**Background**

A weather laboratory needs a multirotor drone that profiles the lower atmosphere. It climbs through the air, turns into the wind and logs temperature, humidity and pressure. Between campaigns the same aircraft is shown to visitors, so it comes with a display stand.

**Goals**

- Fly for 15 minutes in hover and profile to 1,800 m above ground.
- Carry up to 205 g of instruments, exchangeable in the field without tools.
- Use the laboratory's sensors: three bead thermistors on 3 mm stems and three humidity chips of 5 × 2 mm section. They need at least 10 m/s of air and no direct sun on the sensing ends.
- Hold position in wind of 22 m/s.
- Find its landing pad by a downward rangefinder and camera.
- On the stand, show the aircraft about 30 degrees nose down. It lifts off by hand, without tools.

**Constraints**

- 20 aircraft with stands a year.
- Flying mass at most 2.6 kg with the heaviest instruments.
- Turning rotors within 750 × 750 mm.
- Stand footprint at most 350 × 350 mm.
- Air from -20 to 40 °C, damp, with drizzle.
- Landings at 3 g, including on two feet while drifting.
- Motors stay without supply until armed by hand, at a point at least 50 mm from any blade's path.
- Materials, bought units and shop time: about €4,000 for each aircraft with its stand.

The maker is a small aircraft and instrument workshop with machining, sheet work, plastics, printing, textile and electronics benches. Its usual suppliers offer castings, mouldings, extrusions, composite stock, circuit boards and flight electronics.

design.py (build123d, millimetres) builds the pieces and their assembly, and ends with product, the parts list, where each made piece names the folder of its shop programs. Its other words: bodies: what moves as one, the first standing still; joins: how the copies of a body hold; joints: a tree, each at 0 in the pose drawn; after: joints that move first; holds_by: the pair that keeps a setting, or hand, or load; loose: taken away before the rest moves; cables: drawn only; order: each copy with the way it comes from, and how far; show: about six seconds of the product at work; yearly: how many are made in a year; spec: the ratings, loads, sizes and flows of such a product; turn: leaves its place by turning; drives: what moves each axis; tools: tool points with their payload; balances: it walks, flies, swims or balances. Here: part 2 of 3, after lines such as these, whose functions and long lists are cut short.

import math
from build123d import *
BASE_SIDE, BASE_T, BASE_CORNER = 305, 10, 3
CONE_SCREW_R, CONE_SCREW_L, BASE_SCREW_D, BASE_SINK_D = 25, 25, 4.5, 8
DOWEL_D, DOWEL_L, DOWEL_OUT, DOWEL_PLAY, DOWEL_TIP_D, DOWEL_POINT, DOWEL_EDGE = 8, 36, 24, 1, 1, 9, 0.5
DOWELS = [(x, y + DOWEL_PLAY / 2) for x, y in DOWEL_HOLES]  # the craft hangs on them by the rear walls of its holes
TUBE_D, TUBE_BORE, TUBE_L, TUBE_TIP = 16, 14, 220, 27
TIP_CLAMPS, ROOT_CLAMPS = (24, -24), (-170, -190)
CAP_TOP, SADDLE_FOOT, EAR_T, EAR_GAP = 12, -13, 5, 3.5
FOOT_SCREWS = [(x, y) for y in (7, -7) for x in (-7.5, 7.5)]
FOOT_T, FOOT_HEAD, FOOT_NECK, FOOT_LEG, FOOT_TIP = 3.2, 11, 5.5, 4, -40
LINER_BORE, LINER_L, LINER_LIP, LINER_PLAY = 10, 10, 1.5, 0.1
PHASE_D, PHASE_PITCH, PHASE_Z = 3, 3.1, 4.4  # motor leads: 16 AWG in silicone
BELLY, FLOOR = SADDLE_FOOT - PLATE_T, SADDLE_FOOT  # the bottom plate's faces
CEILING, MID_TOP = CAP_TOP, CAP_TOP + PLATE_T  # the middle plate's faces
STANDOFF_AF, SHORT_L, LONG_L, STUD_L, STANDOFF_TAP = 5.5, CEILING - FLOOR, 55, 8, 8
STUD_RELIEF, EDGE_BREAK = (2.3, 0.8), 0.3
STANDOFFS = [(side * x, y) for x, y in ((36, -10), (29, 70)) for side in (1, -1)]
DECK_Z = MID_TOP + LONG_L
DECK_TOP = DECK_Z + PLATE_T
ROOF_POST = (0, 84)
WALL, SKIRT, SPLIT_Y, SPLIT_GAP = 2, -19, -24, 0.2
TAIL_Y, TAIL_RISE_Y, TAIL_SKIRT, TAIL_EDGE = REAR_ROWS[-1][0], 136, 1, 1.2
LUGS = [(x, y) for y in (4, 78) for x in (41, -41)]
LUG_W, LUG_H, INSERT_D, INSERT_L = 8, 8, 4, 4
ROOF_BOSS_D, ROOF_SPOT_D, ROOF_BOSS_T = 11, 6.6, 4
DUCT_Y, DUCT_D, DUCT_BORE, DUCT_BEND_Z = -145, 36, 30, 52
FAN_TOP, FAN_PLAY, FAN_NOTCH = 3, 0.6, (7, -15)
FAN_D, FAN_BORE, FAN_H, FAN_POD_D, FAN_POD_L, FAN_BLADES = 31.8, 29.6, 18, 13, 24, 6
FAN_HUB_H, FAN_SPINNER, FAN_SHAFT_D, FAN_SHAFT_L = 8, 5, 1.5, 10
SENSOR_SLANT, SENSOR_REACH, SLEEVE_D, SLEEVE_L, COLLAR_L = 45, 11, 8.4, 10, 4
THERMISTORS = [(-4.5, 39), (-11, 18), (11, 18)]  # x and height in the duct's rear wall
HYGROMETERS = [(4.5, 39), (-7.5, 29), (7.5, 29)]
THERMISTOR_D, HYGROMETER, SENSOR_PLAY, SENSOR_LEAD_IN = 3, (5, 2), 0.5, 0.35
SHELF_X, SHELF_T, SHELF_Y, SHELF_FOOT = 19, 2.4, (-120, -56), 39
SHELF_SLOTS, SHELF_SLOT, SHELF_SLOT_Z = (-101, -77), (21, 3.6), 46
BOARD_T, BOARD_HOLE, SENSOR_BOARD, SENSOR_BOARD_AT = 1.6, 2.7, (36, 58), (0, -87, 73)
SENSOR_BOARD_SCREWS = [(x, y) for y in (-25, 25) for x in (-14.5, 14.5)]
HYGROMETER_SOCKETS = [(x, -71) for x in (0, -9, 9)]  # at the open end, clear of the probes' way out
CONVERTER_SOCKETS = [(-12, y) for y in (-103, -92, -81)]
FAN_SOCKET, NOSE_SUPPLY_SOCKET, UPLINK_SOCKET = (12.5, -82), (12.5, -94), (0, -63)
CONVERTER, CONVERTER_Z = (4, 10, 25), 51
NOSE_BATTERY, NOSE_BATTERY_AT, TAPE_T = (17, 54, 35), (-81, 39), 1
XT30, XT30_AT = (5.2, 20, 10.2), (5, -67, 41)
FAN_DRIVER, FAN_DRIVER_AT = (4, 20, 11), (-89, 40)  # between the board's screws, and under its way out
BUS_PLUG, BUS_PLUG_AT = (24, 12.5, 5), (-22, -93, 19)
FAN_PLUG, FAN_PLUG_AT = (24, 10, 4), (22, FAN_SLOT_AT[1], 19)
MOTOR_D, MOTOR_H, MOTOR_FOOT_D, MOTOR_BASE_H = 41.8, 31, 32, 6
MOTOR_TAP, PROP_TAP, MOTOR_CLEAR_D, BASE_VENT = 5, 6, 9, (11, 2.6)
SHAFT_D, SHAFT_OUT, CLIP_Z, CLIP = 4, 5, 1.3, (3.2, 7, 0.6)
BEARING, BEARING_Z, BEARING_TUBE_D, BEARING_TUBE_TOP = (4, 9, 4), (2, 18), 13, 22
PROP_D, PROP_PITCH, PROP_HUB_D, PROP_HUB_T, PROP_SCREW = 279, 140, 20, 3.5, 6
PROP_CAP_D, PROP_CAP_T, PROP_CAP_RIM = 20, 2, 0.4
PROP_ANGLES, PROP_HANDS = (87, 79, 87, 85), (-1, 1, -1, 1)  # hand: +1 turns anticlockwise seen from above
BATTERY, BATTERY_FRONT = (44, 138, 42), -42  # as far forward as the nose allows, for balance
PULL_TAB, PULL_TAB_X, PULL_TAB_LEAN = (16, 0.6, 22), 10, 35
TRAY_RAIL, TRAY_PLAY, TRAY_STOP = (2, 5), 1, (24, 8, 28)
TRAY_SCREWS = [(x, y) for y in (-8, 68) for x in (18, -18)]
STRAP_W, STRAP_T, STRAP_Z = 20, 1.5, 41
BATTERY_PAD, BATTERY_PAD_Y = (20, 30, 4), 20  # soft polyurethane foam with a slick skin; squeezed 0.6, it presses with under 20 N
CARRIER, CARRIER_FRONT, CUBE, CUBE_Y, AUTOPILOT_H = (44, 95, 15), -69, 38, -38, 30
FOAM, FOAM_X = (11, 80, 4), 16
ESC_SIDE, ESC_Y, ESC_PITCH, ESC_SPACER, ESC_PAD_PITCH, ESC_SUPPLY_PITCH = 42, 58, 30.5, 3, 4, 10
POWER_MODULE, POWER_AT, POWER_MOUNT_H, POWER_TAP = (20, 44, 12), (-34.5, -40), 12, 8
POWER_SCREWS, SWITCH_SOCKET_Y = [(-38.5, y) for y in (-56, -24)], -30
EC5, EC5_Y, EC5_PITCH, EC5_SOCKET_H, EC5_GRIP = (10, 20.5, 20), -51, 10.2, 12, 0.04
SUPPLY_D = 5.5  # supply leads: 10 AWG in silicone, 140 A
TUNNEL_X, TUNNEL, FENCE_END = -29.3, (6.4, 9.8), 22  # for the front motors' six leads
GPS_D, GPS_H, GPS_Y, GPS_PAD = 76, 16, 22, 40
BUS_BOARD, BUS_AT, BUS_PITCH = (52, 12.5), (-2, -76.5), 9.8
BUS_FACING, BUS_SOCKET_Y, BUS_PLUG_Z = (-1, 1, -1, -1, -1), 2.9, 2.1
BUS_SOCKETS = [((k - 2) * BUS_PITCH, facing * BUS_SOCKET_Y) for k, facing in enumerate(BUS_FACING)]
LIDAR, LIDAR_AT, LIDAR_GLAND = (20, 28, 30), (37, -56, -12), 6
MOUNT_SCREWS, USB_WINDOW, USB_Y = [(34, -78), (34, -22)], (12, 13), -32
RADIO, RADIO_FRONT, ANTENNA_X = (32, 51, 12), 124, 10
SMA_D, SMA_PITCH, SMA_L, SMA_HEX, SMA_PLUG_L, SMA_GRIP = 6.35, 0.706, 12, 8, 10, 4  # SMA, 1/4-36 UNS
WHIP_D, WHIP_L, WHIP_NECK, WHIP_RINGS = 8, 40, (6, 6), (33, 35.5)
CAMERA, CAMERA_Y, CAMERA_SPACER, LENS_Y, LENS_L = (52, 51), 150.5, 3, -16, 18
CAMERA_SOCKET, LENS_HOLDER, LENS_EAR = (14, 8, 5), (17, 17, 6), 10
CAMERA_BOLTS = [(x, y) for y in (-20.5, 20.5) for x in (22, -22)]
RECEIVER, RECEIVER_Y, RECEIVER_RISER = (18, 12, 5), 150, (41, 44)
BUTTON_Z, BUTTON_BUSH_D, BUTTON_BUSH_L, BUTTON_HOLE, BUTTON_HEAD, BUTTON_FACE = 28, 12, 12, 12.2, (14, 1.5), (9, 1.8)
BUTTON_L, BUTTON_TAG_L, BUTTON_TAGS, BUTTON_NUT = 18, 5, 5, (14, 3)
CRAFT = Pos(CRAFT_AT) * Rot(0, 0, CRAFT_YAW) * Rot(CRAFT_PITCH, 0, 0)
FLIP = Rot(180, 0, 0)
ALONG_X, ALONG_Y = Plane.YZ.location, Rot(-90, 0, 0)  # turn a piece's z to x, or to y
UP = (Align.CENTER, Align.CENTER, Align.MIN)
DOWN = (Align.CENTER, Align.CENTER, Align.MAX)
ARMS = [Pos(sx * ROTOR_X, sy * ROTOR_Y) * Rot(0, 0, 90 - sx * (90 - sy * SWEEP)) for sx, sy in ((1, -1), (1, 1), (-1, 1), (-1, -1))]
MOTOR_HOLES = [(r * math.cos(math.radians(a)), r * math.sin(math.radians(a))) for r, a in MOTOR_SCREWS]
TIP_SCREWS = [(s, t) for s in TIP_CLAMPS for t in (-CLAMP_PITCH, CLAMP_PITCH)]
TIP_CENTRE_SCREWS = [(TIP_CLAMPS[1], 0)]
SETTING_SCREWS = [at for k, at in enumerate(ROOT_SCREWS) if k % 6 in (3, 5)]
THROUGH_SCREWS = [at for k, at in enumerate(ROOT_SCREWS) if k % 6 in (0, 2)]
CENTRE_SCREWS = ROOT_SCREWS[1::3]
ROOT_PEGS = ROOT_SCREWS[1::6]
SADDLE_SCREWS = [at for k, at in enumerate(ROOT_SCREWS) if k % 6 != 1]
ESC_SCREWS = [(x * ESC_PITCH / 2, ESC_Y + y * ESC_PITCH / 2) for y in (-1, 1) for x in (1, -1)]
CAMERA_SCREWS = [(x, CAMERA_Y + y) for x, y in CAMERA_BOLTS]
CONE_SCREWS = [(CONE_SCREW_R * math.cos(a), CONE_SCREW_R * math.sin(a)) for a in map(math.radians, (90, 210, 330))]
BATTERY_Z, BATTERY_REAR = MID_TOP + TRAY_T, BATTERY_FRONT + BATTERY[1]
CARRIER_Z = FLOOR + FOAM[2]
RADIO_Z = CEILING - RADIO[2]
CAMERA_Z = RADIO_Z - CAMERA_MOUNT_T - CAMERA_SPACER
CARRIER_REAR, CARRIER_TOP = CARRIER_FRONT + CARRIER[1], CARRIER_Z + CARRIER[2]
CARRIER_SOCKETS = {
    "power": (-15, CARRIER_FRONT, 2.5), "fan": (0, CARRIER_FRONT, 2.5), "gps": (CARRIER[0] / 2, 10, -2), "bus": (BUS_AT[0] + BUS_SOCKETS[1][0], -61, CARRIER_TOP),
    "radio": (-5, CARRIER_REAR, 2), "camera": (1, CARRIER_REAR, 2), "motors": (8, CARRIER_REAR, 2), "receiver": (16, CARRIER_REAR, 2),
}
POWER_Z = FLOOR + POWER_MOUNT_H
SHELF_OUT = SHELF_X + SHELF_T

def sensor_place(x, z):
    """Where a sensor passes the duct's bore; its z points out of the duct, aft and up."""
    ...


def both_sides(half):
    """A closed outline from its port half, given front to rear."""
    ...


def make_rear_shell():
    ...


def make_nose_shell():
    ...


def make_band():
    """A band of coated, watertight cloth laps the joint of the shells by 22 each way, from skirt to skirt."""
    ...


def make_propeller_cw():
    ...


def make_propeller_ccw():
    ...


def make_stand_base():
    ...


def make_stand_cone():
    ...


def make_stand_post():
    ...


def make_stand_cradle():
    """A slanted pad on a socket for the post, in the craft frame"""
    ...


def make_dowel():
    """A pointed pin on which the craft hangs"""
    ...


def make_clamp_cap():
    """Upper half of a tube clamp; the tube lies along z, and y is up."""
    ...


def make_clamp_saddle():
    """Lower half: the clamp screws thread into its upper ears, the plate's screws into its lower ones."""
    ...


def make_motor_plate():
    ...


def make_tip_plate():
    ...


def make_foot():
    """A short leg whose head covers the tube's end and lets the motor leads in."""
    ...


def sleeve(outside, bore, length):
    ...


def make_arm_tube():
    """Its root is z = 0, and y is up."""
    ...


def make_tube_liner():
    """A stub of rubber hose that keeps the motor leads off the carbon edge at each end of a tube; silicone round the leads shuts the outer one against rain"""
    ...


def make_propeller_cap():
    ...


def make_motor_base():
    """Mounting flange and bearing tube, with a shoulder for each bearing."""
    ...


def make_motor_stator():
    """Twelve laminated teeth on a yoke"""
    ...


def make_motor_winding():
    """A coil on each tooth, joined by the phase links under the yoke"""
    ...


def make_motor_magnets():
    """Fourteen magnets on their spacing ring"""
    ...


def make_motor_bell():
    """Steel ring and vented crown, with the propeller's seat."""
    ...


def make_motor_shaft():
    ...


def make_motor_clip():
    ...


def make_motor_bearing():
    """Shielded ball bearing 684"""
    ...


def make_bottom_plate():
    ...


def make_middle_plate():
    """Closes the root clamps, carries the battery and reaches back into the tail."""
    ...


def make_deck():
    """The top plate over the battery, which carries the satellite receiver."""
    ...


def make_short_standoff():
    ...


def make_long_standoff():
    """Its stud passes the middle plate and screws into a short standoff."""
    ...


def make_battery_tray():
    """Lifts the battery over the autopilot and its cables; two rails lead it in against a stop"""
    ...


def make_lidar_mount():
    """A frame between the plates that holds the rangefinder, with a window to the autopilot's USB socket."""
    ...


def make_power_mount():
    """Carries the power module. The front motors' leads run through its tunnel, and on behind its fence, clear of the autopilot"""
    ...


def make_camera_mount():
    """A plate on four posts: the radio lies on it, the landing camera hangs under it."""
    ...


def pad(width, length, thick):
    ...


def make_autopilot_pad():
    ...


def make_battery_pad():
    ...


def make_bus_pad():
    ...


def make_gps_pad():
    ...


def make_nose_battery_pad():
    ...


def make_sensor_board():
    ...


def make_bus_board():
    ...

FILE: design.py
# ---------------------------------------------------------------- bought electrics
def block(size, radius, about=Axis.Z):
    with BuildPart() as body:
        Box(*size, align=UP)
        fillet(body.edges().filter_by(about), radius)
    return body.part


def make_battery_strap():
    """Round the tray's stop and the battery; it opens at the front."""
    with BuildSketch() as load:
        Polygon(*both_sides([(BATTERY[0] / 2, BATTERY_FRONT), (BATTERY[0] / 2, BATTERY_REAR), (TRAY_STOP[0] / 2, BATTERY_REAR + TRAY_STOP[1])]), align=None)
        fillet(load.vertices(), 1.9)
    with BuildPart() as loop:
        with BuildSketch():
            offset(load.sketch, amount=STRAP_T)
            add(load.sketch, mode=Mode.SUBTRACT)
        extrude(amount=STRAP_W / 2, both=True)
    return loop.part


def make_battery():
    """The pack, with the ribbon by which it is drawn out."""
    with BuildPart() as pack:
        Box(*BATTERY, align=UP)
        fillet(pack.edges(), 2.5)
        with Locations(Pos(PULL_TAB_X, 2 - BATTERY[1] / 2, BATTERY[2] - 2) * Rot(PULL_TAB_LEAN, 0, 0)):
            Box(*PULL_TAB, align=UP)
    return pack.part


def make_autopilot():
    """The cube on its carrier, with the carrier's sockets; origin under the cube."""
    width, length, height = CARRIER
    front = CARRIER_FRONT - CUBE_Y
    with BuildPart() as unit:
        with Locations((0, front + length / 2)):
            add(block(CARRIER, 3))
        add(block((CUBE, CUBE, AUTOPILOT_H), 4))
        chamfer(unit.edges().group_by(Axis.Z)[-1], 1)
        with Locations(*((x, y - CUBE_Y, z - CARRIER_Z) for x, y, z in CARRIER_SOCKETS.values())):
            Box(5, 5, 4, mode=Mode.SUBTRACT)
        with Locations((width / 2, USB_Y - CUBE_Y, height / 2)):
            Box(6, 7.6, 2.8, mode=Mode.SUBTRACT)
    return unit.part


def make_speed_controller():
    """Four bridges of six transistors on one board; solder pads for the motors fore and aft, and for the supply to starboard."""
    with BuildPart() as unit:
        add(pad(ESC_SIDE, ESC_SIDE, BOARD_T))
        with GridLocations(ESC_PITCH, ESC_PITCH, 2, 2):
            Hole(1.6)
        with Locations((0, 0, BOARD_T)):
            with GridLocations(12, 22, 2, 2), GridLocations(3.8, 4.2, 3, 2):
                Box(3.2, 3.4, 1, align=UP)
            with GridLocations(6.5, 0, 4, 1):
                Box(4, 4, 1, align=UP)
            with Locations((ESC_SIDE / 2 - 4, 0)):
                Box(5, 10, 3, align=UP)
            with GridLocations(ESC_PAD_PITCH, ESC_SIDE - 3.6, 6, 2):
                Box(3, 3, 0.3, align=UP)
            with Locations((3.3 - ESC_SIDE / 2, 0)), GridLocations(0, ESC_SUPPLY_PITCH, 1, 2):
                Box(6, 7, 0.3, align=UP)
    return unit.part


def xt_outline(width, depth):
    """The keyed section of an XT plug."""
    with BuildSketch() as key:
        Rectangle(width, depth)
        chamfer(key.vertices().group_by(Axis.X)[-1], depth / 3)
    return key.sketch


def ec5_outline(inset=0):
    """The keyed section of an EC5 plug: one pole round, the other square."""
    width, length = EC5[0] - 2 * inset, EC5[1] - 2 * inset
    with BuildSketch() as key:
        SlotOverall(length, width, rotation=90)
        RectangleRounded(width, length / 2, 1, align=(Align.CENTER, Align.MIN))
    return key.sketch


def make_power_module():
    """Shunt, 5 V converter and main switch in a case that is screwed down; on top the EC5 socket, and the arming button's."""
    (x, y), height = POWER_AT, POWER_MODULE[2]
    with BuildPart() as unit:
        add(block(POWER_MODULE, 1))
        seat = Pos(0, EC5_Y - y, height)
        extrude(seat * ec5_outline(), amount=EC5_SOCKET_H)
        extrude(seat * ec5_outline(1), amount=EC5_SOCKET_H, mode=Mode.SUBTRACT)
        with Locations((0, SWITCH_SOCKET_Y - y, height)):
            Box(6, 4, 4, align=UP)
        with Locations(*((u - x, v - y) for u, v in POWER_SCREWS)):
            Cylinder(1.5, POWER_TAP, align=UP, mode=Mode.SUBTRACT)
    return unit.part


def make_battery_plug():
    with BuildPart() as plug:
        extrude(ec5_outline(), amount=EC5[2])
        extrude(ec5_outline(1 - EC5_GRIP / 2), amount=0.5 - EC5_SOCKET_H)
    return plug.part


def make_nose_plug():
    """An XT30 plug in its socket."""
    with BuildPart() as pair:
        extrude(xt_outline(XT30[2], XT30[0]), amount=XT30[1] / 2, both=True)
    return pair.part


def make_line_plug(length, width, height):
    with BuildPart() as pair:
        Box(length, width - 2, height - 1.5)
        Box(length / 2, width, height, align=(Align.MIN, Align.CENTER, Align.CENTER))
        with Locations((0, 0, height / 2)):
            Box(length / 3, width / 3, 1)
    return pair.part


def make_gps():
    with BuildPart() as puck:
        Cylinder(GPS_D / 2, GPS_H, align=UP)
        fillet(puck.edges().sort_by(Axis.Z)[-1], GPS_H / 2)
    return puck.part


def make_lidar():
    """Its two lenses look down, its lead leaves on top."""
    with BuildPart() as unit:
        add(block(LIDAR, 3))
        with GridLocations(0, LIDAR[1] / 2, 1, 2):
            Cylinder(5.5, 1.5, align=UP, mode=Mode.SUBTRACT)
        with Locations((0, 0, LIDAR[2])):
            Cylinder(3, LIDAR_GLAND, align=UP)
    return unit.part


def make_radio():
    """Origin under its rear end, from which the two SMA sockets stand."""
    with BuildPart() as unit:
        with Locations((0, -RADIO[1] / 2)):
            add(block(RADIO, 1))
        with Locations(*(Pos(x, 0, RADIO[2] / 2) * ALONG_Y for x in (ANTENNA_X, -ANTENNA_X))):
            Cylinder(SMA_D / 2, SMA_L, align=UP)
    return unit.part


def make_antenna_plug():
    with BuildPart() as plug:
        with BuildSketch():
            RegularPolygon(SMA_HEX / 2, 6, major_radius=False)
        extrude(amount=SMA_PLUG_L * 0.6)
        Cylinder(SMA_HEX / 2 - 0.4, SMA_PLUG_L, align=UP)
        Cylinder(SMA_D / 2, SMA_GRIP, align=UP, mode=Mode.SUBTRACT)
    return plug.part


def make_antenna_elbow():
    with BuildPart() as elbow:
        add(make_antenna_plug())
        with Locations((0, 0, SMA_PLUG_L)):
            add(block((SMA_HEX, SMA_HEX, SMA_HEX), 0.8))
    return elbow.part


def make_whip():
    with BuildPart() as whip:
        Cone(WHIP_D / 2, WHIP_D / 2 - 0.5, WHIP_L, align=UP)
        fillet(whip.edges().sort_by(Axis.Z)[-1], 2)
        with Locations(*((0, 0, z) for z in WHIP_RINGS)):
            add(sleeve(2 * WHIP_D, WHIP_D - 1.6, 0.6), mode=Mode.SUBTRACT)
    return whip.part


def make_elbow_whip():
    with BuildPart() as whip:
        add(make_whip())
        add(sleeve(2 * WHIP_D, *WHIP_NECK), mode=Mode.SUBTRACT)
    return whip.part


def make_camera():
    """The infrared landing camera: board, socket, processor and a lens that looks down."""
    with BuildPart() as unit:
        with Locations((0, 0, -BOARD_T)):
            add(pad(*CAMERA, BOARD_T))
            with Locations((0, 8)):
                Box(16, 16, 1.4, align=DOWN)
            with Locations((17, 9), (-15, 11)):
                Box(6, 6, 1.4, align=DOWN)
            with Locations((0, LENS_Y)):
                Box(*LENS_HOLDER, align=DOWN)
                with GridLocations(2 * LENS_EAR, 0, 2, 1):
                    Cylinder(2.4, LENS_HOLDER[2] - 1, align=DOWN)
                Cylinder(7, LENS_L - 6, align=DOWN)
                Cylinder(6, LENS_L, align=DOWN)
                with Locations((0, 0, -LENS_L)):
                    Cylinder(7, 3.5, align=UP)
        with Locations((0, LENS_Y, -BOARD_T - LENS_L)):
            Cone(5.5, 3, 1.5, align=UP, mode=Mode.SUBTRACT)
        with Locations((0, (CAMERA_SOCKET[1] - CAMERA[1]) / 2)):
            Box(*CAMERA_SOCKET, align=UP)
        with Locations(*CAMERA_BOLTS):
            Hole(1.6)
    return unit.part


def make_receiver():
    return block(RECEIVER, 1)


def make_arming_button():
    """Sealed, flush panel push button with an M12 x 0.75 bush; the underside of its head is z = 0."""
    with BuildPart() as button:
        Cylinder(BUTTON_HEAD[0] / 2, BUTTON_HEAD[1], align=UP)
        chamfer(button.edges().sort_by(Axis.Z)[-1], 0.8)
        Cylinder(BUTTON_FACE[0] / 2, BUTTON_FACE[1], align=UP)
        Cylinder(BUTTON_BUSH_D / 2, BUTTON_BUSH_L, align=DOWN)
        Cylinder(BUTTON_BUSH_D / 2 - 1, BUTTON_L, align=DOWN)
        with GridLocations(BUTTON_TAGS, 0, 2, 1):
            Box(0.5, 2.2, BUTTON_L + BUTTON_TAG_L, align=DOWN)
    return button.part


def make_button_nut():
    with BuildPart() as nut:
        extrude(key_socket(BUTTON_NUT[0], 0), amount=BUTTON_NUT[1])
        Hole(BUTTON_BUSH_D / 2)
    return nut.part


def make_fan_housing():
    """Ring, three struts and the motor pod; z = 0 is the ring's upper end."""
    with BuildPart() as housing:
        with Locations((0, 0, -FAN_H)):
            add(sleeve(FAN_D, FAN_BORE, FAN_H))
            with PolarLocations(FAN_D / 4, 3, 30):
                Box(FAN_D / 2 - 1, 1, FAN_H - FAN_HUB_H - 2, align=UP)
        with Locations((0, 0, -FAN_HUB_H - 0.5)):
            Cylinder(FAN_POD_D / 2, FAN_POD_L - FAN_HUB_H - 0.5, align=DOWN)
            Cylinder(FAN_SHAFT_D / 2 + 0.02, FAN_SHAFT_L, align=DOWN, mode=Mode.SUBTRACT)
    return housing.part


def make_fan_rotor():
    with BuildPart() as blade:
        for r, angle in ((FAN_POD_D / 2 - 1, 52), (FAN_BORE / 2 - 0.8, 30)):
            with BuildSketch(Plane.YZ.offset(r)):
                with Locations((0, -FAN_HUB_H / 2)):
                    Rectangle(7.5, 0.7, rotation=-angle)
        loft()
    with BuildPart() as rotor:
        with BuildSketch(Plane.XZ):
            with BuildLine():
                Polyline((0, FAN_SPINNER), (0, -FAN_HUB_H - FAN_SHAFT_L), (FAN_SHAFT_D / 2, -FAN_HUB_H - FAN_SHAFT_L), (FAN_SHAFT_D / 2, -FAN_HUB_H), (FAN_POD_D / 2, -FAN_HUB_H), (FAN_POD_D / 2, -1))
                RadiusArc((FAN_POD_D / 2, -1), (0, FAN_SPINNER), -8)
            make_face()
        revolve(axis=Axis.Z)
        with PolarLocations(0, FAN_BLADES):
            add(blade.part)
    return rotor.part


def make_thermistor():
    """A glass bead on a stem; the collar stops on the duct's sleeve."""
    with BuildPart() as probe:
        Cylinder(THERMISTOR_D / 2, SLEEVE_L, align=UP)
        chamfer(probe.edges().sort_by(Axis.Z)[0], 0.6)
        Cylinder(0.6, SENSOR_REACH - 1, align=DOWN)
        with Locations((0, 0, 1 - SENSOR_REACH)):
            Sphere(1)
        with Locations((0, 0, SLEEVE_L)):
            Cylinder(THERMISTOR_D / 2 + 0.9, COLLAR_L, align=UP)
    return probe.part


def make_hygrometer():
    with BuildPart() as probe:
        with Locations((0, 0, -SENSOR_REACH)):
            Box(*HYGROMETER, SENSOR_REACH + SLEEVE_L, align=UP)
        with Locations((0, 0, SLEEVE_L)):
            add(block((HYGROMETER[0] + 1.4, HYGROMETER[1] + 1.6, COLLAR_L), 0.8))
    return probe.part


def make_converter():
    return block(CONVERTER, 1, Axis.X)


def make_fan_driver():
    return block(FAN_DRIVER, 1, Axis.Y)


def make_nose_battery():
    return block(NOSE_BATTERY, 2, Axis.Y)


# ---------------------------------------------------------------- fasteners
def shank(d, length, point):
    with BuildPart() as pin:
        Cylinder(d / 2, length, align=DOWN)
        chamfer(pin.edges().sort_by(Axis.Z)[0], point)
    return pin.part


def key_socket(across, z):
    with BuildSketch(Plane.XY.offset(z)) as hexagon:
        RegularPolygon(across / 2, 6, major_radius=False)
    return hexagon.sketch


def make_button_screw(length):
    """ISO 7380, M3."""
    with BuildPart() as screw:
        with BuildSketch(Plane.XZ):
            with BuildLine():
                Polyline((1.3, 1.65), (0, 1.65), (0, 0), (2.85, 0), (2.85, 0.25))
                RadiusArc((2.85, 0.25), (1.3, 1.65), -3.2)
            make_face()
        revolve(axis=Axis.Z)
        add(shank(3, length, 0.35))
        extrude(key_socket(2, 1.65), amount=-1.1, mode=Mode.SUBTRACT)
    return screw.part


def make_foot_screw():
    """ISO 4762, M2 x 8."""
    with BuildPart() as screw:
        Cylinder(1.9, 2, align=UP)
        add(shank(2, 8, 0.25))
        extrude(key_socket(1.5, 2), amount=-1.1, mode=Mode.SUBTRACT)
    return screw.part


def pointed_screw(d, length, head):
    """A cross-recessed screw that cuts its own thread; head lists the head's corners as (radius, z)."""
    with BuildPart() as screw:
        with BuildSketch(Plane.XZ):
            Polygon((0, -length), (0.1 * d, -length), (d / 2, 0.8 * d - length), *head, (0, head[-1][1]), align=None)
        revolve(axis=Axis.Z)
        with Locations((0, 0, head[-1][1])), PolarLocations(0, 2, angular_range=180):
            Box(d, d / 4, d / 2, align=DOWN, mode=Mode.SUBTRACT)
    return screw.part


def make_tapping_screw(d, length):
    return pointed_screw(d, length, [(d / 2, 0), (0.95 * d, 0), (0.95 * d, 0.48 * d), (0.62 * d, 0.83 * d)])


def make_stand_screw():
    return pointed_screw(4, CONE_SCREW_L, [(2, -2), (4, 0)])


def make_lock_nut():
    """ISO 10511, M3."""
    with BuildPart() as nut:
        extrude(key_socket(5.5, 0), amount=2.4)
        Cylinder(2.6, 4, align=UP)
        fillet(nut.edges().sort_by(Axis.Z)[-1], 0.5)
        Hole(1.5)
    return nut.part


def make_spacer(length):
    return sleeve(6, 3.2, length)


def make_insert():
    with BuildPart() as insert:
        Cylinder(INSERT_D / 2, INSERT_L, align=DOWN)
        Hole(1.5)
    return insert.part


# ---------------------------------------------------------------- assembly
def level(points, z, turn=Location(), frames=(Location(),)):
    """Places at height z over the points, in each of the frames."""
    return [CRAFT * frame * Pos(x, y, z) * turn for frame in frames for x, y in points]


CENTRE = [(0, 0)]
CLAMPS = [CRAFT * arm * Pos(s, 0) * ALONG_X for stations in (ROOT_CLAMPS, TIP_CLAMPS) for arm in ARMS for s in stations]
MOTORS = level(CENTRE, MID_TOP, frames=ARMS)
ROTORS = [CRAFT * Pos(arm.position) * Pos(0, 0, MID_TOP) * Rot(0, 0, angle) for arm, angle in zip(ARMS, PROP_ANGLES)]
FEET = [CRAFT * arm * Pos(TUBE_TIP, 0) * ALONG_X for arm in ARMS]
FAN = CRAFT * Pos(0, DUCT_Y, FAN_TOP)
ANTENNAS = [CRAFT * Pos(x, RADIO_FRONT + RADIO[1] + SMA_L - SMA_GRIP, RADIO_Z + RADIO[2] / 2) * ALONG_Y for x in (ANTENNA_X, -ANTENNA_X)]
ESC_Z = FLOOR + ESC_SPACER
PLUG_Z = POWER_Z + POWER_MODULE[2] + EC5_SOCKET_H
BUTTON = CRAFT * Pos(0, TAIL_Y, BUTTON_Z) * ALONG_Y
NOSE_BATTERY_X = SHELF_OUT + TAPE_T + NOSE_BATTERY[0] / 2
CONVERTERS = [(-SHELF_OUT - CONVERTER[0] / 2, y - CONVERTER[1] / 4) for _, y in CONVERTER_SOCKETS]

if __name__ == "__main__":
    cap, saddle, motor_plate, tip_plate, foot, tube, liner = make_clamp_cap(), make_clamp_saddle(), make_motor_plate(), make_tip_plate(), make_foot(), make_arm_tube(), make_tube_liner()
    motor_base, stator, winding, bearing = make_motor_base(), make_motor_stator(), make_motor_winding(), make_motor_bearing()
    bell, magnets, shaft, clip = make_motor_bell(), make_motor_magnets(), make_motor_shaft(), make_motor_clip()
    propeller_cw, propeller_ccw, propeller_cap = make_propeller_cw(), make_propeller_ccw(), make_propeller_cap()
    short, long, autopilot_pad = make_short_standoff(), make_long_standoff(), make_autopilot_pad()
    thermistor, hygrometer, converter = make_thermistor(), make_hygrometer(), make_converter()
    m3 = {length: make_button_screw(length) for length in (5, 6, 8, 10, 12, 20, 30)}
    mount_screw, board_screw = make_tapping_screw(2.9, 9.5), make_tapping_screw(2.2, 6.5)
    foot_screw, stand_screw, nut, insert, dowel = make_foot_screw(), make_stand_screw(), make_lock_nut(), make_insert(), make_dowel()
    esc_spacer, camera_spacer = make_spacer(ESC_SPACER), make_spacer(CAMERA_SPACER)
    assembly = Compound(children=[
        Location() * make_stand_base(),  # Stand base-1
        Pos(0, 0, BASE_T) * make_stand_cone(),  # Stand cone-1
        Pos(0, 0, BASE_T) * make_stand_post(),  # Stand post-1
        CRAFT * make_stand_cradle(),  # Stand cradle-1
        *[Pos(at) * FLIP * stand_screw for at in CONE_SCREWS],  # Stand screw
        *[place * dowel for place in level(DOWELS, BELLY + DOWEL_OUT - DOWEL_L)],  # Dowel
        CRAFT * make_rear_shell(),  # Rear shell-1
        CRAFT * make_nose_shell(),  # Nose shell-1
        CRAFT * Pos(0, SPLIT_Y) * make_band(),  # Band-1
        *[place * insert for place in level(LUGS, FLOOR, FLIP) + level(TRAY_SCREWS, MID_TOP, FLIP)],  # Insert
        *[place * m3[6] for place in level(LUGS, BELLY, FLIP)],  # Shell screw
        CRAFT * Pos(*ROOF_POST, DECK_TOP + SHORT_L + ROOF_BOSS_T) * m3[10],  # Roof screw-1
        CRAFT * Pos(0, 0, BELLY) * make_bottom_plate(),  # Bottom plate-1
        CRAFT * Pos(0, 0, CEILING) * make_middle_plate(),  # Middle plate-1
        CRAFT * Pos(0, 0, DECK_Z) * make_deck(),  # Deck-1
        *[place * short for place in level(STANDOFFS, FLOOR) + level([ROOF_POST], DECK_TOP)],  # Short standoff
        *[place * long for place in level(STANDOFFS, MID_TOP)],  # Long standoff
        *[place * m3[8] for place in level(STANDOFFS, BELLY, FLIP) + level([ROOF_POST], DECK_Z, FLIP) + level(STANDOFFS, DECK_TOP)],  # Standoff screw
        *[place * Pos(0, 0, -TUBE_L) * tube for place in FEET],  # Arm tube
        *[place * saddle for place in CLAMPS],  # Clamp saddle
        *[place * cap for place in CLAMPS],  # Clamp cap
        *[place * m3[6] for place in level(SADDLE_SCREWS, BELLY, FLIP) + level(TIP_SCREWS, BELLY, FLIP, ARMS)],  # Saddle screw
        *[place * m3[8] for place in level(ROOT_PEGS, BELLY, FLIP) + level(TIP_CENTRE_SCREWS, BELLY, FLIP, ARMS)],  # Locating screw
        *[place * m3[20] for place in level(SETTING_SCREWS, CAP_TOP) + level(THROUGH_SCREWS, MID_TOP) + level(TIP_SCREWS, MID_TOP, frames=ARMS)],  # Clamp screw
        *[place * m3[5] for place in level(CENTRE_SCREWS, MID_TOP) + level(TIP_CENTRE_SCREWS, MID_TOP, frames=ARMS)],  # Cap screw
        *[place * tip_plate for place in level(CENTRE, BELLY, frames=ARMS)],  # Tip plate
        *[place * motor_plate for place in level(CENTRE, CEILING, frames=ARMS)],  # Motor plate
        *[place * foot for place in FEET],  # Foot
        *[place * Pos(0, 0, z) * liner for place in FEET for z in (FOOT_T + LINER_LIP - LINER_L, -TUBE_L - LINER_LIP)],  # Tube liner
        *[place * Pos(*at, FOOT_T) * foot_screw for place in FEET for at in FOOT_SCREWS],  # Foot screw
        *[place * m3[6] for place in level(MOTOR_HOLES, CEILING, FLIP, ARMS)],  # Motor screw
        *[place * motor_base for place in MOTORS],  # Motor base
        *[place * stator for place in MOTORS],  # Motor stator
        *[place * winding for place in MOTORS],  # Motor winding
        *[place * Pos(0, 0, z) * bearing for place in MOTORS for z in BEARING_Z],  # Motor bearing
        *[place * bell for place in ROTORS],  # Motor bell
        *[place * magnets for place in ROTORS],  # Motor magnets
        *[place * shaft for place in ROTORS],  # Motor shaft
        *[place * Pos(0, 0, CLIP_Z) * clip for place in ROTORS],  # Motor circlip
        *[place * Pos(0, 0, MOTOR_H) * propeller_cw for place in ROTORS[::2]],  # Clockwise propeller
        *[place * Pos(0, 0, MOTOR_H) * propeller_ccw for place in ROTORS[1::2]],  # Anticlockwise propeller
        *[place * Pos(0, 0, MOTOR_H + PROP_HUB_T) * propeller_cap for place in ROTORS],  # Propeller cap
        *[place * Pos(x, 0, MOTOR_H + PROP_HUB_T + PROP_CAP_T) * m3[10] for place in ROTORS for x in (PROP_SCREW, -PROP_SCREW)],  # Propeller screw
        *[place * esc_spacer for place in level(ESC_SCREWS, FLOOR)],  # Controller spacer
        CRAFT * Pos(0, ESC_Y, ESC_Z) * make_speed_controller(),  # Speed controller-1
        *[place * m3[12] for place in level(ESC_SCREWS, BELLY, FLIP)],  # Controller screw
        *[place * nut for place in level(ESC_SCREWS, ESC_Z + BOARD_T) + level(CAMERA_SCREWS, MID_TOP)],  # Lock nut
        *[CRAFT * Pos(x, CARRIER_FRONT + CARRIER[1] / 2, FLOOR) * autopilot_pad for x in (FOAM_X, -FOAM_X)],  # Autopilot pad
        CRAFT * Pos(0, CUBE_Y, CARRIER_Z) * make_autopilot(),  # Autopilot-1
        BUTTON * make_arming_button(),  # Arming button-1
        BUTTON * Pos(0, 0, -WALL) * FLIP * make_button_nut(),  # Button nut-1
        CRAFT * make_lidar_mount(),  # Rangefinder mount-1
        CRAFT * Pos(LIDAR_AT) * make_lidar(),  # Rangefinder-1
        *[place * mount_screw for place in level(MOUNT_SCREWS, BELLY, FLIP) + level(MOUNT_SCREWS, MID_TOP)],  # Mount screw
        CRAFT * Pos(0, 0, MID_TOP) * make_battery_tray(),  # Battery tray-1
        *[place * m3[6] for place in level(TRAY_SCREWS, CEILING, FLIP)],  # Tray screw
        CRAFT * Pos(0, BATTERY_FRONT + BATTERY[1] / 2, BATTERY_Z) * make_battery(),  # Flight battery-1
        CRAFT * Pos(0, 0, STRAP_Z) * make_battery_strap(),  # Battery strap-1
        CRAFT * Pos(0, BATTERY_PAD_Y, DECK_Z) * FLIP * make_battery_pad(),  # Battery pad-1
        CRAFT * make_power_mount(),  # Power mount-1
        CRAFT * Pos(*POWER_AT, POWER_Z) * make_power_module(),  # Power module-1
        *[place * m3[20] for place in level(POWER_SCREWS, BELLY, FLIP)],  # Power module screw
        CRAFT * Pos(POWER_AT[0], EC5_Y, PLUG_Z) * make_battery_plug(),  # Battery plug-1
        CRAFT * Pos(*BUS_AT, MID_TOP) * make_bus_pad(),  # Bus board pad-1
        CRAFT * Pos(*BUS_AT, MID_TOP + TAPE_T) * make_bus_board(),  # Bus board-1
        CRAFT * Pos(0, GPS_Y, DECK_TOP) * make_gps_pad(),  # Satellite receiver pad-1
        CRAFT * Pos(0, GPS_Y, DECK_TOP + TAPE_T) * make_gps(),  # Satellite receiver-1
        CRAFT * Pos(0, RECEIVER_Y, MID_TOP) * make_receiver(),  # Control receiver-1
        CRAFT * Pos(0, RADIO_FRONT + RADIO[1], RADIO_Z) * make_radio(),  # Telemetry radio-1
        ANTENNAS[0] * make_antenna_plug(),  # Antenna plug-1
        ANTENNAS[0] * Pos(0, 0, SMA_PLUG_L) * make_whip(),  # Straight whip-1
        ANTENNAS[1] * make_antenna_elbow(),  # Antenna elbow-1
        ANTENNAS[1] * Pos(-SMA_HEX / 2, 0, SMA_PLUG_L + SMA_HEX / 2) * Rot(0, -90, 0) * make_elbow_whip(),  # Elbow whip-1
        CRAFT * Pos(0, CAMERA_Y, RADIO_Z) * make_camera_mount(),  # Camera mount-1
        *[place * camera_spacer for place in level(CAMERA_SCREWS, CAMERA_Z)],  # Camera spacer
        CRAFT * Pos(0, CAMERA_Y, CAMERA_Z) * make_camera(),  # Landing camera-1
        *[place * m3[30] for place in level(CAMERA_SCREWS, CAMERA_Z - BOARD_T, FLIP)],  # Camera screw
        FAN * make_fan_housing(),  # Fan housing-1
        FAN * make_fan_rotor(),  # Fan rotor-1
        *[CRAFT * sensor_place(*at) * thermistor for at in THERMISTORS],  # Thermistor
        *[CRAFT * sensor_place(*at) * hygrometer for at in HYGROMETERS],  # Humidity sensor
        *[place * converter for place in level(CONVERTERS, CONVERTER_Z)],  # Thermistor converter
        CRAFT * Pos(SENSOR_BOARD_AT) * Rot(0, 180, 0) * make_sensor_board(),  # Sensor board-1
        *[place * board_screw for place in level(SENSOR_BOARD_SCREWS, -BOARD_T, FLIP, [Pos(SENSOR_BOARD_AT)])],  # Board screw
        CRAFT * Pos(SHELF_X - FAN_DRIVER[0] / 2, *FAN_DRIVER_AT) * make_fan_driver(),  # Fan driver-1
        CRAFT * Pos(SHELF_OUT, NOSE_BATTERY_AT[0] - 3, NOSE_BATTERY_AT[1] + NOSE_BATTERY[2] / 2) * Rot(0, 90, 0) * make_nose_battery_pad(),  # Nose battery pad-1
        CRAFT * Pos(NOSE_BATTERY_X, *NOSE_BATTERY_AT) * make_nose_battery(),  # Nose battery-1
        CRAFT * Pos(XT30_AT) * Pos(0, 0, XT30[2] / 2) * ALONG_Y * Rot(0, 0, 90) * make_nose_plug(),  # Nose plug-1
        CRAFT * Pos(BUS_PLUG_AT) * make_line_plug(*BUS_PLUG),  # Bus cable plug-1
        CRAFT * Pos(FAN_PLUG_AT) * Rot(0, 0, 180) * make_line_plug(*FAN_PLUG),  # Fan cable plug-1
    ])


# ---------------------------------------------------------------- the product
def point(*at):
    return list((CRAFT * Pos(*at)).position)


def way(*along):
    return list((CRAFT * Pos(*along)).position - CRAFT.position)


def copies(piece, first, count=1):
    return [f"{piece}-{k}" for k in range(first, first + count)]


def put(names, along=(0, 0, 1), travel=40):
    """A step of assembly, from a direction in the craft frame; a piece's bare name means its first copy."""
    return {"put": [names if names[0] == "@" else f"{names}-1"] if isinstance(names, str) else names, "from": way(*along), "travel": travel}


def put_along(names, *moves):
    return {"put": names, "path": [way(*move) for move in moves]}


def lead(d, colour, *corners):
    """A cable through corners in the craft frame, each rounded to three diameters."""
    corners = [Vector(c) for c in corners]
    ways = [(b - a).normalized() for a, b in zip(corners, corners[1:])]
    stops = [(corners[0], ways[0])]
    for corner, before, after in zip(corners[1:], ways, ways[1:]):
        run = 3.05 * d * math.tan(math.radians(before.get_angle(after)) / 2)
        stops += [(corner - before * run, before), (corner + after * run, after)]
    stops.append((corners[-1], ways[-1]))
    return {"d": d, "finish": f"{colour} rubber", "through": [["craft", point(at), way(along)] for at, along in stops]}


def motor_lead(arm, phase):
    """From the motor over the arm's tip, down the tube, and between the root clamps to its pad on the speed controller.

    The front motors' leads cross to starboard and take the power mount's tunnel, three high."""
    t, side, end = PHASE_PITCH * phase, math.copysign(1, arm.position.X), math.copysign(1, arm.position.Y)
    loop = [(arm * Pos(s, t, z)).position for s, z in ((11.5, MID_TOP + PHASE_Z), (TUBE_TIP + 13, MID_TOP + PHASE_Z), (TUBE_TIP + 13, 0))]
    rank = 1.5 * side - phase * end
    lane, inward = PHASE_PITCH * rank, loop[0] - loop[1]
    root = loop[2] + inward * ((lane - loop[2].X) / inward.X)
    solder = Vector(ESC_PAD_PITCH * rank, ESC_Y + end * (ESC_SIDE / 2 - 1.8), ESC_Z + BOARD_T + PHASE_D / 2)
    if end > 0:
        return lead(PHASE_D, "black", *loop, root, solder)
    x, z = TUNNEL_X + side * PHASE_PITCH / 2, FLOOR + PHASE_PITCH * (1.55 + phase)
    cross, turn = CARRIER_FRONT - 6.5 + side * PHASE_PITCH / 2, CARRIER_REAR + 5 - side * PHASE_PITCH / 2
    return lead(PHASE_D, "black", *loop, root, (lane, cross, z), (x, cross, z), (x, turn, z), (solder.X - 6, turn, z), solder)


def sensor_lead(colour, d, at, *corners):
    tail = [(sensor_place(*at) * Pos(0, 0, SLEEVE_L + COLLAR_L + more)).position for more in (0, 4)]
    return lead(d, colour, *tail, *((x, y, tail[1].Z if z is None else z) for x, y, z in corners))


def plugged(name, inward):
    return Vector(CARRIER_SOCKETS[name]) + Vector(inward)


def bus_socket(k, out=0):
    """Where a lead leaves the bus board's socket k, or so much further out."""
    x, y = BUS_SOCKETS[k]
    return Vector(BUS_AT[0] + x, BUS_AT[1] + y + BUS_FACING[k] * out, MID_TOP + TAPE_T + BOARD_T + BUS_PLUG_Z)

def power_cables():
    """Battery to plug in an arch that lets the plug be pulled, module to speed controller, and arming button to module."""
    (x, y), (_, length, height) = POWER_AT, POWER_MODULE
    pack_top, plug_top, tags = BATTERY_Z + BATTERY[2], PLUG_Z + EC5[2], TAIL_Y - BUTTON_L - BUTTON_TAG_L
    cables = [lead(2, "red", (x + 5, y - length / 2, 3), (x + 5, CARRIER_FRONT - 8, 3), plugged("power", (0, -8, 0)), plugged("power", (0, 2.5, 0)))]
    for k, colour in enumerate(("red", "black")):
        pole, outlet = Vector(x, EC5_Y + (k - 0.5) * EC5_PITCH, plug_top), Vector(-5 - k, BATTERY_FRONT + 2.5 + 7 * k, pack_top)
        crown = pole + Vector(0, 0, pack_top + 6 - plug_top)
        shoulder = outlet + Vector(crown.X - outlet.X, crown.Y - outlet.Y).normalized() * 6 + Vector(0, 0, 6)
        z, pad_y = POWER_Z + SUPPLY_D * (k + 0.55), ESC_Y + (k - 0.5) * ESC_SUPPLY_PITCH
        pin, tag, rail = 1.2 * (k - 0.5), BUTTON_TAGS * (k - 0.5), MID_TOP + 2
        cables += [
            lead(SUPPLY_D, colour, outlet, shoulder, crown, pole),
            lead(SUPPLY_D, colour, (TUNNEL_X, y + length / 2, z), (TUNNEL_X, pad_y - 16, z), (3.3 - ESC_SIDE / 2, pad_y, ESC_Z + BOARD_T + 2)),
            # The loop in the tail lets the rear shell be lifted off
            lead(1, colour, (tag, tags, BUTTON_Z), (pin, tags - 8, BUTTON_Z), (pin, tags - 8, 62), (pin, tags - 20, 62), (pin, tags - 20, BUTTON_Z), (pin - 34, 116, rail), (pin - 34, 40, rail),
                 (pin - 29, 10, rail), (pin - 29, -14, rail), (pin + x, SWITCH_SOCKET_Y, rail + 4), (pin + x, SWITCH_SOCKET_Y, POWER_Z + height + 4)),
        ]
    return cables


def body_cables():
    esc_top, gps_z, (gps_x, gps_y, low) = ESC_Z + BOARD_T, DECK_TOP + TAPE_T + 4, CARRIER_SOCKETS["gps"]
    radio_x, camera_x, signal_z = CARRIER_SOCKETS["radio"][0], *CARRIER_SOCKETS["camera"][::2]
    return [
        *(motor_lead(arm, phase) for arm in ARMS for phase in (-1, 0, 1)),
        lead(2, "white", plugged("motors", (0, -2.5, 0)), plugged("motors", (0, 9, 0)), (ESC_SIDE / 2 - 4, ESC_Y, signal_z), (ESC_SIDE / 2 - 4, ESC_Y, esc_top + 3)),
        lead(2.5, "black", plugged("radio", (0, -2.5, 0)), plugged("radio", (0, 20, 0)), plugged("radio", (0, 40, 4)), (radio_x, RADIO_FRONT, RADIO_Z + RADIO[2] / 2)),
        lead(2.5, "grey", plugged("camera", (0, -2.5, 0)), plugged("camera", (0, 20, 0)), plugged("camera", (0, 40, 4)), plugged("camera", (0, 76, 4)),
             (camera_x, RADIO_FRONT - 7, CAMERA_Z + CAMERA_SOCKET[2] / 2), (camera_x, CAMERA_Y - CAMERA[1] / 2, CAMERA_Z + CAMERA_SOCKET[2] / 2)),
        lead(1.5, "black", plugged("receiver", (0, -2.5, 0)), plugged("receiver", (0, 7, 0)), (*RECEIVER_RISER, signal_z), (*RECEIVER_RISER, 18), (34.3, 60, 18), (34.3, 120, 18), (30, RECEIVER_Y, 17), (RECEIVER[0] / 2, RECEIVER_Y, 17)),
        lead(2.5, "black", (0, GPS_Y + GPS_D / 2, gps_z), (0, 70, gps_z), (38, 70, gps_z), (38, 70, low), (gps_x + 8, 36, low), (gps_x + 8, gps_y, low), plugged("gps", (-2.5, 0, 0))),
        lead(1.8, "red", plugged("bus", (0, 0, -2)), bus_socket(1, CARRIER_SOCKETS["bus"][1] - bus_socket(1).Y), bus_socket(1)),
        lead(1.8, "black", (*LIDAR_AT[:2], LIDAR_AT[2] + LIDAR[2] + LIDAR_GLAND), (*LIDAR_AT[:2], 30), (LIDAR_AT[0], -76, 30), bus_socket(4, 13) + Vector(19, 0, 0), bus_socket(4, 13), bus_socket(4)),
    ]


def data_cables():
    """The two cables to the nose. Each has an in-line plug and a loop under the shelves, so that the nose lifts off and lies beside the frame before they are parted."""
    bus, fan, bus_half, fan_half = Vector(BUS_PLUG_AT), Vector(FAN_PLUG_AT), Vector(BUS_PLUG[0] / 2, 0, 0), Vector(FAN_PLUG[0] / 2, 0, 0)
    bus_z, fan_z, driver_x, driver_y = 31.5, 34, SHELF_X - FAN_DRIVER[0] / 2, FAN_DRIVER_AT[0]
    return [
        lead(2, "black", bus_socket(2), (bus_socket(2).X, bus.Y, bus.Z), bus + bus_half),
        lead(2, "black", bus - bus_half, (-41, bus.Y, bus.Z), (-41, bus.Y, bus_z), (30, bus.Y, bus_z), (30, -80, bus_z), (-24, -80, bus_z), (-24, UPLINK_SOCKET[1], bus_z),
             (*UPLINK_SOCKET, bus_z), (*UPLINK_SOCKET, SENSOR_BOARD_AT[2] - BOARD_T)),
        lead(1.8, "orange", plugged("fan", (0, 2.5, 0)), plugged("fan", (0, -6, 0)), (-2, -88, 8.8), (-2, fan.Y, 7), (-2, fan.Y, fan.Z), fan - fan_half),
        lead(1.8, "orange", fan + fan_half, (40, fan.Y, fan.Z), (40, fan.Y, fan_z), (-38, fan.Y, fan_z), (-38, -73, fan_z), (driver_x, -73, fan_z), (driver_x, driver_y, fan_z),
             (driver_x, driver_y, FAN_DRIVER_AT[1] + 1)),
    ]


def nose_cables():
    board, driver_x, converter_x = SENSOR_BOARD_AT[2] - BOARD_T, SHELF_X - FAN_DRIVER[0] / 2, 0.8 - SHELF_OUT - CONVERTER[0]
    cables = [sensor_lead("black", 1.2, at, (x, y - 12, z), (x, y, z), (x, y, board)) for at, (x, y), z in zip(HYGROMETERS, HYGROMETER_SOCKETS, (52, 42, 56))]
    for at, (x, y), lane in zip(THERMISTORS, CONVERTER_SOCKETS, (-5, -4, 2)):
        inlet = y - CONVERTER[1] / 2
        cables += [
            sensor_lead("white", 1, at, (lane, inlet, SHELF_SLOT_Z), (converter_x, inlet, SHELF_SLOT_Z), (converter_x, inlet, CONVERTER_Z)),
            *(lead(1.2, colour, (converter_x, y + pair, CONVERTER_Z), (converter_x, y + pair, SHELF_SLOT_Z), (x, y + pair, SHELF_SLOT_Z), (x, y + pair, board))
              for colour, pair in (("red", 0.7), ("black", -0.7))),
        ]
    for k, colour in enumerate(("red", "black")):
        (plug_x, plug_y, plug_z), rear, pin = XT30_AT, NOSE_BATTERY_AT[0] + NOSE_BATTERY[1] / 2, 2 * k - 1
        z, inlet = plug_z + 2.6 + 5 * k, (NOSE_SUPPLY_SOCKET[0], NOSE_SUPPLY_SOCKET[1] + pin)
        cables += [
            lead(1.6, colour, (NOSE_BATTERY_X, rear, z), (NOSE_BATTERY_X, rear + 7, z), (plug_x, rear + 7, z), (plug_x, plug_y + XT30[1] / 2, z)),
            lead(1.6, colour, (plug_x, plug_y - XT30[1] / 2, z), (plug_x, plug_y - XT30[1] / 2 - 6, z), (*inlet, z), (*inlet, board)),
            lead(1.2, colour, (FAN_SOCKET[0], FAN_SOCKET[1] + pin, board), (FAN_SOCKET[0], FAN_SOCKET[1] + pin, board - 10), (driver_x, FAN_SOCKET[1] + pin, FAN_DRIVER_AT[1] + FAN_DRIVER[2])),
        ]
    for k, colour in zip((-1, 0, 1), ("blue", "red", "black")):
        x, y, riser, z, high = 1.6 * k, FAN_DRIVER_AT[0] - FAN_DRIVER[1] / 2, DUCT_Y + 25, FAN_NOTCH[1] - 2, FAN_DRIVER_AT[1] + 3 - 1.6 * k
        cables.append(lead(1.2, colour, (driver_x, y, high), (driver_x - 1 + x, -114, high), (driver_x - 1 + x, riser + 2, 18), (x, riser, 6), (x, riser, z), (x, DUCT_Y + FAN_POD_D / 2, z)))
    return cables


ROTOR_NAMES = ["front left rotor", "rear left rotor", "rear right rotor", "front right rotor"]
PROPELLERS = [f"{'Anticlockwise' if hand > 0 else 'Clockwise'} propeller-{k // 2 + 1}" for k, hand in enumerate(PROP_HANDS)]
BELOW, FORE, AFT, PORT = (0, 0, -1), (0, -1, 0), (0, 1, 0), (1, 0, 0)


def bell_parts(n):
    return [f"Motor {part}-{n}" for part in ("bell", "magnets", "shaft", "circlip")]


def arm_steps(k):
    """One arm, built aside with its motor and foot."""
    n, out = k + 1, tuple((ARMS[k] * Pos(1, 0)).position - ARMS[k].position)
    motor = [f"Motor {part}-{n}" for part in ("base", "stator", "winding")] + copies("Motor bearing", 2 * k + 1, 2) + bell_parts(n)
    return [
        {"group": f"drive {n}", "steps": [{"put": [f"Motor plate-{n}"]}, put(motor), put(copies("Motor screw", 4 * k + 1, 4), BELOW)]},
        {"group": f"arm {n}", "steps": [
            {"put": [f"Tip plate-{n}"]}, put(copies("Clamp saddle", 2 * k + 9, 2)), put([*copies("Saddle screw", 4 * k + 21, 4), f"Locating screw-{k + 5}"], BELOW),
            put([f"Arm tube-{n}"]), put(copies("Clamp cap", 2 * k + 9, 2)), put(f"@drive {n}"),
            put(copies("Clamp screw", 4 * k + 17, 4), travel=60), put([f"Cap screw-{k + 9}"], travel=50),
            put([f"Foot-{n}"], out), put(copies("Foot screw", 4 * k + 1, 4), out),
            put([f"Tube liner-{2 * n - 1}"], out), put([f"Tube liner-{2 * n}"], [-v for v in out])]},
        put(f"@arm {n}", travel=60),
    ]


def sensor_steps(piece):
    back = Vector(0, math.cos(math.radians(SENSOR_SLANT)), math.sin(math.radians(SENSOR_SLANT))) * (SENSOR_REACH + SLEEVE_L + 2)
    return [put_along([name], back, (0, 50, -20), (0, 0, -90)) for name in copies(piece, 1, 3)]


def made(folder, material, finish, **more):
    return {"folder": folder, "material": material, "finish": finish, **more}


def unit(name, material, finish, grams, **more):
    return {"bought": name, "material": material, "finish": finish, "grams": grams, **more}


def thread(d, pitch, start, end, male=False):
    return {"male": male, "d": d, "pitch": pitch, "from": list(start), "to": list(end)}


def button_screw(length, finish="blackened steel"):
    return {"bought": f"ISO7380 M3x{length}", "finish": finish}


def spin(turns):
    return {name: 360 * turns * hand for name, hand in zip(ROTOR_NAMES, PROP_HANDS)}


LAMINATE = "FR4"  # glass-epoxy laminate, the flame-retardant G10; drilled and routed bare, with a black mask
MOTOR = "brushless outrunner motor U3, 700 KV, 14.8 V 25 A 500 W, shaft 4"
DUCTED_FAN = "ducted fan 30 mm with brushless motor, 7.4 V 8 W"
STRAIGHT_ANTENNA, ELBOW_ANTENNA = "whip antenna 915 MHz, straight SMA plug", "whip antenna 915 MHz, right-angle SMA plug"
SMA_NUT = [thread(SMA_D, SMA_PITCH, (0, 0, 0), (0, 0, SMA_GRIP))]
STAND = ["Stand base-1", "Stand cone-1", "Stand post-1", "Stand cradle-1", *copies("Stand screw", 1, 3), *copies("Dowel", 1, 2)]

PIECES = {
    "Stand base": made("stand_base", "HDPE", "white plastic"),
    "Stand cone": made("stand_cone", "PLA", "#c0281e plastic"),
    "Stand post": made("stand_post", "PVC", "white plastic"),
    "Stand cradle": made("stand_cradle", "PLA", "white plastic"),
    "Rear shell": made("rear_shell", "PLA", "white plastic"),
    "Nose shell": made("nose_shell", "PLA", "white plastic"),
    "Band": made("band", "fabric", "black fabric"),
    "Bottom plate": made("bottom_plate", LAMINATE, "black plastic"),
    "Middle plate": made("middle_plate", LAMINATE, "black plastic"),
    "Deck": made("deck", LAMINATE, "black plastic"),
    "Tip plate": made("tip_plate", LAMINATE, "black plastic"),
    "Motor plate": made("motor_plate", LAMINATE, "black plastic"),
    "Foot": made("foot", LAMINATE, "black plastic"),
    "Dowel": made("dowel", "aluminium 6061-T6", "aluminium"),
    "Clamp saddle": made("clamp_saddle", "aluminium 6061-T6", "#d9730d anodised"),
    "Clamp cap": made("clamp_cap", "aluminium 6061-T6", "#d9730d anodised"),
    "Propeller cap": made("propeller_cap", "aluminium 6061-T6", "black anodised"),
    "Rangefinder mount": made("rangefinder_mount", "PLA", "grey plastic"),
    "Power mount": made("power_mount", "PLA", "grey plastic"),
    "Camera mount": made("camera_mount", "PLA", "white plastic"),
    "Battery tray": made("battery_tray", "PLA", "grey plastic"),
    "Autopilot pad": made("autopilot_pad", "foam", "dark grey foam"),
    "Battery pad": made("battery_pad", "foam", "dark grey foam"),
    "Bus board pad": made("bus_pad", "foam", "dark grey foam"),
    "Satellite receiver pad": made("gps_pad", "foam", "dark grey foam"),
    "Nose battery pad": made("nose_battery_pad", "fabric", "black fabric"),
    "Sensor board": made("sensor_board", "FR4", "purple plastic"),
    "Bus board": made("bus_board", "FR4", "black plastic"),
    "Short standoff": unit(f"hexagon standoff M3 x {SHORT_L}, female-female, 5.5 across flats, aluminium", "aluminium", "aluminium", 1.5,
                           threads=[thread(3, 0.5, (0, 0, 0), (0, 0, STANDOFF_TAP)), thread(3, 0.5, (0, 0, SHORT_L), (0, 0, SHORT_L - STANDOFF_TAP))]),
    "Long standoff": unit(f"male-female hexagon standoff M3 x {LONG_L} + {STUD_L}, 5.5 across flats, aluminium", "aluminium", "aluminium", 3.9,
                          threads=[thread(3, 0.5, (0, 0, -STUD_RELIEF[1]), (0, 0, -STUD_L), True), thread(3, 0.5, (0, 0, LONG_L), (0, 0, LONG_L - STANDOFF_TAP))]),
    "Arm tube": unit("roll-wrapped carbon tube 16 x 14 x 220, cut and drilled by its supplier", "carbon fibre", "#1e1e20 plastic", 16),
    "Tube liner": unit("NBR rubber hose 10 x 14, cut 10 long", "rubber NBR", "black rubber", 0.9),
    "Motor base": unit(MOTOR, "aluminium", "black anodised", 16, threads=[thread(3, 0.5, (*at, 0), (*at, MOTOR_TAP)) for at in MOTOR_HOLES]),
    "Motor stator": unit(MOTOR, "electrical steel", "dark green paint", 24),
    "Motor winding": unit(MOTOR, "copper", "copper", 15),
    "Motor bearing": unit(MOTOR, "bearing steel", "steel", 1),
    "Motor bell": unit(MOTOR, "aluminium and steel", "black anodised", 22, threads=[thread(3, 0.5, (x, 0, MOTOR_H), (x, 0, MOTOR_H - PROP_TAP)) for x in (PROP_SCREW, -PROP_SCREW)]),
    "Motor magnets": unit(MOTOR, "neodymium", "nickel", 14),
    "Motor shaft": unit(MOTOR, "stainless steel", "steel", 3.5),
    "Motor circlip": unit(MOTOR, "spring steel", "blackened steel", 0.1),
    "Clockwise propeller": unit("carbon propeller 11 x 5.5, clockwise", "carbon fibre", "#26262a plastic", 14),
    "Anticlockwise propeller": unit("carbon propeller 11 x 5.5, anticlockwise", "carbon fibre", "#26262a plastic", 14),
    "Speed controller": unit("four-channel brushless speed controller, 14.8 V, 4 x 35 A, 45 A burst, coated against damp", "circuit board", "#1c2a4a plastic", 16),
    "Autopilot": unit("Cube autopilot on its carrier, with inertial sensors, barometer and memory card, 5 V 2.5 W", "aluminium and plastic", "#303034 plastic", 75),
    "Arming button": unit("panel push button 12 mm, latching, flush, 2 A", "stainless steel 304", "stainless steel", 5.8, threads=[thread(BUTTON_BUSH_D, 0.75, (0, 0, 0), (0, 0, -BUTTON_BUSH_L), True)]),
    "Button nut": unit("panel nut M12 x 0.75", "brass", "nickel", 1.1, threads=[thread(BUTTON_BUSH_D, 0.75, (0, 0, 0), (0, 0, BUTTON_NUT[1]))]),
    "Rangefinder": unit("laser rangefinder 100 m, I2C, 5 V 0.6 W", "aluminium", "aluminium", 20),
    "Flight battery": unit("lithium polymer smart pack 4S 14.8 V 5870 mAh 25C, with fuse, protection board, thermistor and pull ribbon", "lithium polymer", "#2b3a55 plastic", 520),
    "Battery plug": unit("EC5 plug, 120 A steady, 150 A peak", "nylon and brass", "blue plastic", 9),
    "Battery strap": unit("hook-and-loop strap 20 x 450", "fabric", "black fabric", 8, flexible=True),
    "Power module": unit("potted power module with EC5 socket and solid-state main switch, 14.8 V 150 A, 200 A shunt, 5 V 3 A out", "aluminium and circuit board", "black anodised", 34,
                         threads=[thread(3, 0.5, (x - POWER_AT[0], y - POWER_AT[1], 0), (x - POWER_AT[0], y - POWER_AT[1], POWER_TAP)) for x, y in POWER_SCREWS]),
    "Satellite receiver": unit("RTK satellite receiver with compass, 5 V 0.5 W", "plastic", "black plastic", 49),
    "Control receiver": unit("radio control receiver 2.4 GHz, 5 V 0.4 W", "circuit board", "dark green plastic", 2),
    "Telemetry radio": unit("telemetry radio 915 MHz, two SMA sockets, 5 V 4 W", "circuit board", "gold", 15,
                            threads=[thread(SMA_D, SMA_PITCH, (x, SMA_L - 2 * SMA_GRIP, RADIO[2] / 2), (x, SMA_L, RADIO[2] / 2), True) for x in (ANTENNA_X, -ANTENNA_X)]),
    "Antenna plug": unit(STRAIGHT_ANTENNA, "brass", "gold", 3, threads=SMA_NUT),
    "Straight whip": unit(STRAIGHT_ANTENNA, "plastic", "black plastic", 3),
    "Antenna elbow": unit(ELBOW_ANTENNA, "brass", "gold", 5, threads=SMA_NUT),
    "Elbow whip": unit(ELBOW_ANTENNA, "plastic", "black plastic", 3),
    "Landing camera": unit("infrared landing camera board with lens, 5 V 0.7 W", "circuit board", "black plastic", 27),
    "Fan housing": unit(DUCTED_FAN, "plastic and copper", "black plastic", 18),
    "Fan rotor": unit(DUCTED_FAN, "plastic", "blue plastic", 4),
    "Fan driver": unit("brushless speed controller 7.4 V 6 A", "circuit board", "grey plastic", 4),
    "Thermistor": unit("glass bead thermistor probe, -90 to 50 C", "glass and plastic", "white plastic", 0.5),
    "Humidity sensor": unit("capacitive humidity sensor HYT 271, I2C, 3.3 V", "ceramic", "#d8d2c0 plastic", 0.5),
    "Thermistor converter": unit("thermistor converter board, I2C, 3.3 V", "circuit board", "green plastic", 2),
    "Nose battery": unit("lithium polymer pack 2S 7.4 V 1500 mAh, two cells 803450, with protection board and thermistor", "lithium polymer", "#2b3a55 plastic", 58),
    "Nose plug": unit("XT30 plug and socket, 30 A", "nylon and brass", "yellow plastic", 2),
    "Bus cable plug": unit("latched in-line plug and socket, four poles, 2.54 pitch, gold contacts, 3 A", "nylon and brass", "black plastic", 1.5),
    "Fan cable plug": unit("latched in-line plug and socket, three poles, 2.54 pitch, gold contacts, 3 A", "nylon and brass", "black plastic", 1),
    "Controller spacer": unit(f"round spacer M3 x {ESC_SPACER}, bore 3.2, outside 6, nylon", "PA6", "black plastic", 0.07),
    "Camera spacer": unit(f"round spacer M3 x {CAMERA_SPACER}, bore 3.2, outside 6, nylon", "PA6", "white plastic", 0.07),
    # Every screw in a metal thread goes in with medium locking compound; clamp screws get 0.25 N m, which grips each tube end with 8 N m
    "Cap screw": button_screw(5),
    "Saddle screw": button_screw(6),
    "Motor screw": button_screw(6),
    "Shell screw": button_screw(6),
    "Tray screw": button_screw(6),
    "Standoff screw": button_screw(8),
    "Locating screw": button_screw(8),
    "Roof screw": button_screw(10, "zinc steel"),
    "Propeller screw": button_screw(10, "zinc steel"),
    "Controller screw": button_screw(12),
    "Clamp screw": button_screw(20),
    "Power module screw": button_screw(20),
    "Camera screw": button_screw(30),
    "Foot screw": {"bought": "ISO4762 M2x8", "finish": "blackened steel"},
    "Mount screw": {"bought": "TAPPING 2.9x9.5"},
    "Board screw": {"bought": "TAPPING 2.2x6.5"},
    "Stand screw": {"bought": f"WOOD 4x{CONE_SCREW_L}"},
    "Lock nut": {"bought": "ISO10511 M3"},
    "Insert": {"bought": f"INSERT M3x{INSERT_L}"},
}

ORDER = [
    {"put": ["Bottom plate-1"]},
    put(copies("Clamp saddle", 1, 8)), put(copies("Saddle screw", 1, 20) + copies("Locating screw", 1, 4), BELOW),
    put(copies("Short standoff", 1, 4)), put(copies("Standoff screw", 1, 4), BELOW),
    put(copies("Controller screw", 1, 4), BELOW), put(copies("Controller spacer", 1, 4)), put("Speed controller"), put(copies("Lock nut", 1, 4)),
    *(step for k in range(4) for step in arm_steps(k)),
    # The four tip plates lie on equal parallels on a surface plate while the clamps are drawn shut, which sets the shafts parallel
    put(copies("Clamp cap", 1, 8)), put(copies("Clamp screw", 1, 8)),
    # All that is soldered, motor leads and supply pair, is on the bottom plate and open from above; the middle plate carries no wire of it
    put("Power mount"), put("Power module"), put(copies("Power module screw", 1, 2), BELOW),
    # Every signal lead is plugged into the autopilot now, and into its own unit when that goes on
    put(copies("Autopilot pad", 1, 2)), put("Autopilot"),
    put("Rangefinder mount"), put(copies("Mount screw", 1, 2), BELOW), put("Rangefinder", PORT),
    {"group": "tray", "steps": [{"put": ["Battery tray-1"]}, put(copies("Insert", 5, 4), BELOW), {"put": ["Battery strap-1"], "in_place": "wound"}]},
    {"group": "middle", "steps": [{"put": ["Middle plate-1"]}, put("@tray"), put(copies("Tray screw", 1, 4), BELOW)]},
    put("@middle", travel=70),
